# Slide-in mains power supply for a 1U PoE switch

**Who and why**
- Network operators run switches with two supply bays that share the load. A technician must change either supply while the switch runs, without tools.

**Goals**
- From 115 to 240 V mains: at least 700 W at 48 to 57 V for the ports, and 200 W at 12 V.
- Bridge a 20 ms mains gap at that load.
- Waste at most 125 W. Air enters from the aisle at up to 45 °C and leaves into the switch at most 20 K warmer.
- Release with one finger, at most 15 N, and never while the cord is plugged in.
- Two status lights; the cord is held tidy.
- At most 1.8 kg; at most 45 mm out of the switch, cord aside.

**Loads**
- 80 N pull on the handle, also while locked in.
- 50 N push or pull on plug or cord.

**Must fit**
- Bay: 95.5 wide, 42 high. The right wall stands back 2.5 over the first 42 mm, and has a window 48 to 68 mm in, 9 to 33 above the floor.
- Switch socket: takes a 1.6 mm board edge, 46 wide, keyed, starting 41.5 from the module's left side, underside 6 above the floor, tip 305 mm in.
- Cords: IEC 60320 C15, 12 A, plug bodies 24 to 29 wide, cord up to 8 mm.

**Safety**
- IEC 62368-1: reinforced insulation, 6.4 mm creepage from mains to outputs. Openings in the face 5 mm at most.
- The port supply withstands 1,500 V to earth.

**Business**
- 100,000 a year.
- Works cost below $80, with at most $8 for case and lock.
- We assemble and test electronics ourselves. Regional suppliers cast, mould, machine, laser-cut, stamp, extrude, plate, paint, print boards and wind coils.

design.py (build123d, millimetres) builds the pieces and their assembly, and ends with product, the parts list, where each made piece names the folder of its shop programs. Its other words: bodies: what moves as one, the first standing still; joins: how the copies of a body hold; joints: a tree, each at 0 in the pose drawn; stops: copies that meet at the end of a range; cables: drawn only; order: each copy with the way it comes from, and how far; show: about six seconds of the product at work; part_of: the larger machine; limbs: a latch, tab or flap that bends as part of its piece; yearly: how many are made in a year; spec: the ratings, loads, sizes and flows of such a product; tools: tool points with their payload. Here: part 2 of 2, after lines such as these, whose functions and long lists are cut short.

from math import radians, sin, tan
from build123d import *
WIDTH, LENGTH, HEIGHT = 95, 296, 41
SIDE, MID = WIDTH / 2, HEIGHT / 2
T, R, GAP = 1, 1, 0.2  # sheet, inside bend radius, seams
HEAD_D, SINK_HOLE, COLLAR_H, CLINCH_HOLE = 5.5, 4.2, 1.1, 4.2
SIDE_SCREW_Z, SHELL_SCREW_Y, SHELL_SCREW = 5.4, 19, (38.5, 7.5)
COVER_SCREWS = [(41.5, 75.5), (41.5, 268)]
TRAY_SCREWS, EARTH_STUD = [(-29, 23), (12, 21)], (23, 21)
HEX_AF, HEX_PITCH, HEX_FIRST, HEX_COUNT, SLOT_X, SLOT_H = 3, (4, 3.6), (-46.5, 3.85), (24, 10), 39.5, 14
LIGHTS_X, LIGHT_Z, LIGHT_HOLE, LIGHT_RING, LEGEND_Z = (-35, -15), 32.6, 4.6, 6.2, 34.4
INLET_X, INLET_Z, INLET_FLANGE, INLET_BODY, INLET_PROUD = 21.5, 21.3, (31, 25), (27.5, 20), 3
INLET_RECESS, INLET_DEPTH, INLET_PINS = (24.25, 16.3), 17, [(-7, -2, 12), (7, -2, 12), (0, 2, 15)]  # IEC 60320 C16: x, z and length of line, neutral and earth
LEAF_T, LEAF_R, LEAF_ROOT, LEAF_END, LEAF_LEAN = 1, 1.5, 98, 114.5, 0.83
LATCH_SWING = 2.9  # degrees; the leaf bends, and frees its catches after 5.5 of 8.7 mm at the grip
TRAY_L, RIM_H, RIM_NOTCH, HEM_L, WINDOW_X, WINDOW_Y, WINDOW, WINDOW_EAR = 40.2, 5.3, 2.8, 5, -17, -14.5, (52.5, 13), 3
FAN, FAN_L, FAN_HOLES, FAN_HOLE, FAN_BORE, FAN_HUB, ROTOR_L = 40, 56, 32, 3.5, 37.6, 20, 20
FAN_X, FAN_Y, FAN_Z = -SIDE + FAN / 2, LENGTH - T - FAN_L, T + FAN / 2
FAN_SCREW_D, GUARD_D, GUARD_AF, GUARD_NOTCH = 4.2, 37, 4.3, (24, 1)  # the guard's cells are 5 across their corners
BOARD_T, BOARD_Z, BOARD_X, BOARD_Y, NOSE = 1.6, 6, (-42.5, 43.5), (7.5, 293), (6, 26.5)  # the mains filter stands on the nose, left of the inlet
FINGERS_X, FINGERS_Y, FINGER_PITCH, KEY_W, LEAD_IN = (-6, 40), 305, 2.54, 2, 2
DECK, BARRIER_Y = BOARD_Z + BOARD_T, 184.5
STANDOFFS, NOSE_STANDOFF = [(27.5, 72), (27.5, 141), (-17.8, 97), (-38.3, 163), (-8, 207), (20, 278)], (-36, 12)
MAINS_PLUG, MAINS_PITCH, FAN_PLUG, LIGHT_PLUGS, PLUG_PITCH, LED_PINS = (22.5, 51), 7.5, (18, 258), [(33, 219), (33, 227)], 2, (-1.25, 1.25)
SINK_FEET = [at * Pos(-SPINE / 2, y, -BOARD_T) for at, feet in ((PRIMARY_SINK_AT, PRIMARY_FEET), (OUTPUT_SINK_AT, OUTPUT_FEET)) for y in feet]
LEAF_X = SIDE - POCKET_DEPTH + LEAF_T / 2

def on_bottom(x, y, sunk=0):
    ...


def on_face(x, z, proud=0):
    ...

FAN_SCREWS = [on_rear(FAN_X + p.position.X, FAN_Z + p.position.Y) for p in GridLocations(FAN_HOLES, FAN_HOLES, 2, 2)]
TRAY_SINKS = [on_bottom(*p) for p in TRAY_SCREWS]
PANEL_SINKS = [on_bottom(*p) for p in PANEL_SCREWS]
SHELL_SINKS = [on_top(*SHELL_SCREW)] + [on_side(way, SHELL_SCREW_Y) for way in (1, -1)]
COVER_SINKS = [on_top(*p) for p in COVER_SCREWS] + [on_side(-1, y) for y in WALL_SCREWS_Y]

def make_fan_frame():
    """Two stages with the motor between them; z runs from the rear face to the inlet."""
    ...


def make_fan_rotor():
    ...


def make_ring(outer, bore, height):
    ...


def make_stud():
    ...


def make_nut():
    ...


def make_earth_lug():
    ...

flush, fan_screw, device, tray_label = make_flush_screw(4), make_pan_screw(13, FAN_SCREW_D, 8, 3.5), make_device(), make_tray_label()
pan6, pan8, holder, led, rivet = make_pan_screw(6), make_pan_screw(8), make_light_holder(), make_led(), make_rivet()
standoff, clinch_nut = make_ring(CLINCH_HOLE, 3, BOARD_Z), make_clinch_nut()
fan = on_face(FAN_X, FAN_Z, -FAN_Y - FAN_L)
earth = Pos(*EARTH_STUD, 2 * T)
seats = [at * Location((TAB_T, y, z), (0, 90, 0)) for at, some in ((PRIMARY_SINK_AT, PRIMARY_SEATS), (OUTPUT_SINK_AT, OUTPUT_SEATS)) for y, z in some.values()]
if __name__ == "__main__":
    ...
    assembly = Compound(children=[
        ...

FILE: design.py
        *[on_face(x, LIGHT_Z) * holder for x in LIGHTS_X],  # LED holder
        *[on_face(x, LIGHT_Z, -3.6) * led for x in LIGHTS_X],  # Status LED
        fan * make_fan_frame(),  # Fan frame-1
        fan * Pos(0, 0, FAN_L / 2) * make_fan_rotor(),  # Fan rotor-1
        *[Pos(*p) * standoff for p in STANDOFFS],  # Standoff

        Pos(*NOSE_STANDOFF, T) * make_ring(CLINCH_HOLE, 3, BOARD_Z - T),  # Nose standoff-1
        *[on_bottom(*p, HEIGHT - 2 * T) * clinch_nut for p in COVER_SCREWS + [SHELL_SCREW]],  # Clinch nut
        Pos(*EARTH_STUD, T) * make_stud(),  # Earth stud-1
        earth * make_ring(8, 4.3, 0.5),  # Toothed washer-1
        earth * Pos(0, 0, 0.5) * make_earth_lug(),  # Earth lug-1
        earth * Pos(0, 0, 1.3) * make_nut(),  # Earth nut-1
        *[place * flush for place in PANEL_SINKS + TRAY_SINKS + SHELL_SINKS + COVER_SINKS],  # Case screw
        *[place * fan_screw for place in FAN_SCREWS],  # Fan screw
        *[Pos(*p, DECK) * pan6 for p in STANDOFFS + [NOSE_STANDOFF]],  # Board screw
        *[place * Rot(180, 0, 0) * pan6 for place in SINK_FEET],  # Sink screw
        *[place * pan8 for place in seats],  # Device screw
    ])


def copies(name, first, last=None):
    """Names of the copies 1 to first, or first to last."""
    return [f"{name}-{k}" for k in (range(first, last + 1) if last else range(1, first + 1))]


def put(what, way, travel):
    return {"put": [what] if isinstance(what, str) else what, "from": way, "travel": travel}


def wire(d, colour, *points):
    return {"d": d, "finish": f"{colour} plastic", "through": [["case", list(p), list(way)] for p, way in points]}


def flush_screw(length):
    thread = {"male": True, "d": 3, "pitch": 0.5, "from": [0, 0, -0.8], "to": [0, 0, -length]}
    return {"bought": f"machine screw M3x{length}, undercut countersunk head, cross recess", "material": "steel", "finish": "zinc steel", "threads": [thread]}


def made(folder, material, finish, **more):
    return {"folder": folder, "material": material, "finish": finish, **more}


def unit(name, grams, finish="black plastic", **more):
    return {"bought": name, "grams": grams, "finish": finish, **more}


PX, NX, PY, NY, PZ, NZ = (1, 0, 0), (-1, 0, 0), (0, 1, 0), (0, -1, 0), (0, 0, 1), (0, 0, -1)
LUGS = [(INLET_X + x, INLET_DEPTH - INLET_PROUD + 10, INLET_Z + z) for x, z, _ in INLET_PINS]
into_plug = lambda pin: [((MAINS_PLUG[0] + pin * MAINS_PITCH, MAINS_PLUG[1], DECK + z), NZ) for z in (20, 12)]  # 0: neutral, 1: line, which the fuse follows
FAN_NAME = "fan 40 x 56 two-stage 12 V 12 W 28 CFM 700 Pa"
PRIMARY_DEVICES, RECTIFIERS = ["Bridge rectifier-1", "Thermostat-1", "Boost MOSFET-1", "Boost diode-1", *copies("Power MOSFET", 2)], copies("Output rectifier", 2)
WOUND = ["Filter choke-1", "Boost choke-1", "Transformer-1", "System transformer-1", "Standby transformer-1", *copies("Bulk capacitor", 2), *copies("Reserve capacitor", 2)]
CLINCHED = [*copies("Standoff", len(STANDOFFS)), "Nose standoff-1", "Earth stud-1"]

product = {
    "name": "Hot-swap 1025 W AC power supply",
    "yearly": 100000,
    "part_of": "1U PoE network switch",
    "pieces": {
        "Base": made("base", "galvanised steel DX51D", "zinc steel"),
        "Side panel": made("side_panel", "steel DC01", "zinc steel"),
        "Cover": made("cover", "galvanised steel DX51D", "zinc steel"),
        "Front shell": made("front_shell", "steel DC01", "#2a2a2c paint"),
        "Pull tray": made("pull_tray", "steel DC01", "#202022 paint"),
        "Cord hooks": made("cord_hooks", "PC-ABS V0", "black plastic", set=True),
        "Latch": made("latch", "stainless steel 420", "stainless steel"),
        "Latch grip": made("latch_grip", "PC-ABS V0", "#2a2a2c plastic", set=True),
        "Cover label": made("cover_label", "PET", "white plastic"),
        "Tray label": made("tray_label", "PET", "white plastic"),
        "Liner": made("liner", "PC V0", "black plastic"),
        "Vent liner": made("vent_liner", "PC V0", "black plastic", flexible=True),
        "Main board": made("main_board", "FR4", "green"),
        "Control card": made("control_card", "FR4", "green"),
        "Inrush card": made("inrush_card", "FR4", "green"),
        "Primary heat sink": made("primary_sink", "aluminium 6063-T6", "aluminium"),
        "Output heat sink": made("output_sink", "aluminium 6063-T6", "aluminium"),
        "Card header": unit("right-angle pin header 2.54 mm, 19 pins", 3),
        "Inrush header": unit("right-angle pin header 2.54 mm, two rows, 12 pins, 4 A a pin", 2),
        "Bridge rectifier": unit("bridge rectifier GBJ 600 V 25 A, loss 16 W", 7),
        "Thermostat": unit("bimetal thermostat TO-220, opens at 110 C", 2),
        "Boost MOSFET": unit("MOSFET TO-3PF 650 V 45 mOhm, loss 12 W", 6),
        "Power MOSFET": unit("MOSFET TO-3PF 650 V 90 mOhm, fast body diode, loss 6 W", 6),
        "Boost diode": unit("SiC diode TO-3PF 650 V 20 A, loss 5 W", 6),
        "Output rectifier": unit("Schottky diode TO-3PF 150 V 60 A, loss 7 W", 6),
        "Filter choke": unit("common-mode choke 2 x 2 mH 14 A, loss 3 W", 40, "copper"),
        "Boost choke": unit("boost choke 250 uH, powder core, 14 A rms, 25 A peak, loss 8 W", 85, "copper"),
        "Bulk capacitor": unit("electrolytic capacitor 470 uF 420 V 105 C, ripple 2 A, 25 x 55", 45, "#3b2a20 plastic"),
        "Reserve capacitor": unit("electrolytic capacitor 68 uF 420 V 105 C, 18 x 25", 10, "#3b2a20 plastic"),
        "Transformer": unit("resonant transformer 390 V to 54 V, 18 : 5 + 5, 126 uH, leakage 21 uH, reinforced insulation, loss 9 W", 120, "#d8b43a plastic"),
        "System transformer": unit("resonant transformer 390 V to 12 V, 32 : 2 + 2, 380 uH, leakage 63 uH, reinforced insulation, loss 4 W", 55, "#d8b43a plastic"),
        "Standby transformer": unit("flyback transformer EE16, 12 V and 15 V, reinforced insulation, loss 0.5 W", 12, "#d8b43a plastic"),
        "AC inlet": unit("IEC 60320 C16 inlet 250 V 15 A, snap-in", 12, material="PA6-GF30 V0"),
        "LED holder": unit("snap-in holder for a 3 mm LED", 0.1, material="PA6"),
        "Status LED": {"bought": "LED 3", "finish": "#3d5a45 plastic"},
        "Fan frame": unit(FAN_NAME, 50, material="PBT-GF30 V0"),
        "Fan rotor": unit(FAN_NAME, 35),
        "Rivet": unit("tubular rivet 3 x 4, low head", 0.4, "zinc steel", material="steel", set=True),
        "Standoff": {"bought": f"STANDOFF M3x{BOARD_Z}"},
        "Nose standoff": {"bought": f"STANDOFF M3x{BOARD_Z - T}"},
        "Clinch nut": {"bought": "CLINCH M3"},
        "Earth stud": {"bought": "STUD M4x10"},
        "Toothed washer": unit("toothed lock washer DIN 6797 M4", 0.2, "zinc steel", material="steel"),
        "Earth lug": unit("ring terminal M4 for 1.5 mm2", 1, "tin", material="copper"),
        "Earth nut": {"bought": "ISO4032 M4"},
        "Case screw": flush_screw(4),
        "Fan screw": {"bought": f"TAPPING {FAN_SCREW_D}x13"},
        "Board screw": {"bought": "ISO7045 M3x6"},
        "Sink screw": {"bought": "ISO7045 M3x6"},
        "Device screw": {"bought": "ISO7045 M3x8"},
    },
    "bodies": {"case": ["Base-1"], "rotor": ["Fan rotor-1"]},

    "joins": [
        *[[c, "Base-1", "press"] for c in CLINCHED],
        *[[c, "Side panel-1", "press"] for c in copies("Clinch nut", 3)],
        *[[c, "Main board-1", "solder"] for c in PRIMARY_DEVICES + RECTIFIERS + WOUND + ["Card header-1", "Inrush header-1"]],  # wound parts and capacitors are also bedded in silicone
        *[[c, "Front shell-1", "snap"] for c in copies("LED holder", 2) + ["AC inlet-1"]],
        *[[f"Status LED-{k}", f"LED holder-{k}", "press"] for k in (1, 2)],  # the holder's collet clicks over the LED's flange
        *[[c, "Pull tray-1", "glue"] for c in copies("Tray label", 2)],
        ["Cover label-1", "Cover-1", "glue"], ["Vent liner-1", "Side panel-1", "glue"], ["Liner-1", "Base-1", "glue"],
        ["Control card-1", "Card header-1", "solder"], ["Inrush card-1", "Inrush header-1", "solder"],
        ["Latch grip-1", "Latch-1", "stake"], ["Cord hooks-1", "Pull tray-1", "stake"],
    ],
    "joints": [{"name": "fan", "type": "hinge", "on": "case", "moves": "rotor", "at": [FAN_X, FAN_Y, FAN_Z], "axis": PY}],  # the second stage turns the other way
    "limbs": [{"name": "latch", "of": "Latch-1", "box": [[SLOT_X, -TRAY_L, 0], [SIDE + 4, LEAF_ROOT, HEIGHT]], "at": [LEAF_X, LEAF_ROOT, MID], "axis": NZ, "range": [0, LATCH_SWING], "with": ["Latch grip-1"]}],

    "stops": [{"joint": "latch", "at": 0, "between": ["latch", "Front shell-1"]}, {"joint": "latch", "at": LATCH_SWING, "between": ["latch", "Side panel-1"]}],
    "cables": [
        wire(2.8, "#6b3a1e", (LUGS[0], PY), ((25, 35, 34), (1, 1, 0)), *into_plug(1)),  # line and neutral cross; soldered to the inlet on the bench, plugged in behind the hood once that is on
        wire(2.8, "blue", (LUGS[1], PY), ((20.5, 43.5, 35.5), PY), *into_plug(0)),
        wire(2.8, "#7fae2a", (LUGS[2], PY), ((30.5, 32.5, 32.5), (1, 1, 1)), ((19, 65, 35.5), PY), ((38.7, 65, 25), NY), ((38.7, 36, 20), NY), ((39, 24, 9), NZ), ((EARTH_STUD[0] + 13, EARTH_STUD[1], 4.3), NX)),  # its loop lets the lug be nutted with the hood off
        *[wire(1, colour, ((x + pin, 7.6, LIGHT_Z), PY), ((x + 8, 14, z), PX), ((33, 14, z), PX), ((38.8, 26, z), PY), ((38.8, 95, z), PY), ((44.5, 115, z), PY), ((44.5, 195, z), PY), ((plug[0], plug[1] + j * PLUG_PITCH, DECK), NZ))
          for k, (x, plug) in enumerate(zip(LIGHTS_X, LIGHT_PLUGS)) for j, (pin, colour) in enumerate(zip(LED_PINS, ("black", "red"))) for z in [36 - 2.2 * k - 1.1 * j]],  # triple-insulated; captive under the side panel's flange and behind the card
        *[wire(1, colour, ((FAN_X + FAN / 2, FAN_Y + 25 + PLUG_PITCH * k, 30), PX), ((FAN_PLUG[0], FAN_PLUG[1] + PLUG_PITCH * k, DECK + 6), NZ)) for k, colour in enumerate(("black", "red", "yellow", "blue"))],
    ],
    "order": [
        {"put": ["Base-1"]},
        put(CLINCHED, NZ, 15),
        put("Liner-1", PZ, 45),
        {"group": "primary sink", "steps": [{"put": ["Primary heat sink-1"]}, put(PRIMARY_DEVICES, PX, 10), put(copies("Device screw", 6), PX, 12)]},
        {"group": "output sink", "steps": [{"put": ["Output heat sink-1"]}, put(RECTIFIERS, NX, 10), put(copies("Device screw", 7, 8), NX, 12)]},
        {"group": "card", "steps": [{"put": ["Control card-1"]}, put("Card header-1", NX, 10)]},
        {"group": "inrush card", "steps": [{"put": ["Inrush card-1"]}, put("Inrush header-1", PX, 10)]},
        {"group": "board", "steps": [{"put": ["Main board-1"]}, put("@primary sink", PZ, 35), put("@output sink", PZ, 35), put(copies("Sink screw", 4), NZ, 10), put(WOUND, PZ, 35), put("@card", PZ, 35), put("@inrush card", PZ, 35)]},
        put("@board", PZ, 45), put(copies("Board screw", 7), PZ, 40),
        put(["Fan frame-1", "Fan rotor-1"], PZ, 45), put(copies("Fan screw", 4), PY, 15),
        {"group": "side", "steps": [{"put": ["Side panel-1"]}, put(copies("Clinch nut", 3), NZ, 5), put("Latch-1", PX, 12), put(copies("Rivet", 2), PX, 8), put("Vent liner-1", NX, 15)]},
        put("@side", PX, 25), put(copies("Case screw", 3), NZ, 8),
        put("Toothed washer-1", PZ, 12), put("Earth lug-1", PZ, 12), put("Earth nut-1", PZ, 12),
        {"group": "front", "steps": [{"put": ["Front shell-1"]}, put(["AC inlet-1", *copies("LED holder", 2)], NY, 30), put(copies("Status LED", 2), PY, 10)]},
        put("@front", NY, 70), put("Latch grip-1", PX, 15),
        {"group": "tray", "steps": [{"put": ["Pull tray-1"]}, put("Cord hooks-1", PZ, 15), put(copies("Tray label", 2), PZ, 10)]},
        put("@tray", NZ, 20), put(copies("Case screw", 4, 5), NZ, 8), put("Case screw-6", PZ, 8), put("Case screw-7", PX, 8), put("Case screw-8", NX, 8),
        put("Cover-1", PZ, 45), put(copies("Case screw", 9, 10), PZ, 8), put(copies("Case screw", 11, 13), NX, 8), put("Cover label-1", PZ, 5),
    ],
    "show": [
        {"move": {"latch": LATCH_SWING}, "seconds": 1}, {"move": {"latch": 0}, "seconds": 0.5}, {"light": True, "seconds": 1},
        {"move": {"fan": 2160}, "seconds": 3.5, "steady": True},
    ],
    "spec": {
        "size": [WIDTH + 2, TRAY_L + FINGERS_Y, HEIGHT], "grams": 1590, "volts": 230, "watts": 1025,  # takes 115 to 240 V; the watts are its output
        "mates": [["AC inlet-1", "C16"], ["Fan frame-1", "fan 40"], ["Base-1", "fan 40 seat"]],
        "swap": {"pull": NY, "grip": "Pull tray-1", "release": "latch", "tools": False},
        "air": {"in": NY, "watts": 110, "rise": 15},
        "loads": [{"on": "Pull tray-1", "newtons": 80, "way": NY}],
    },
}
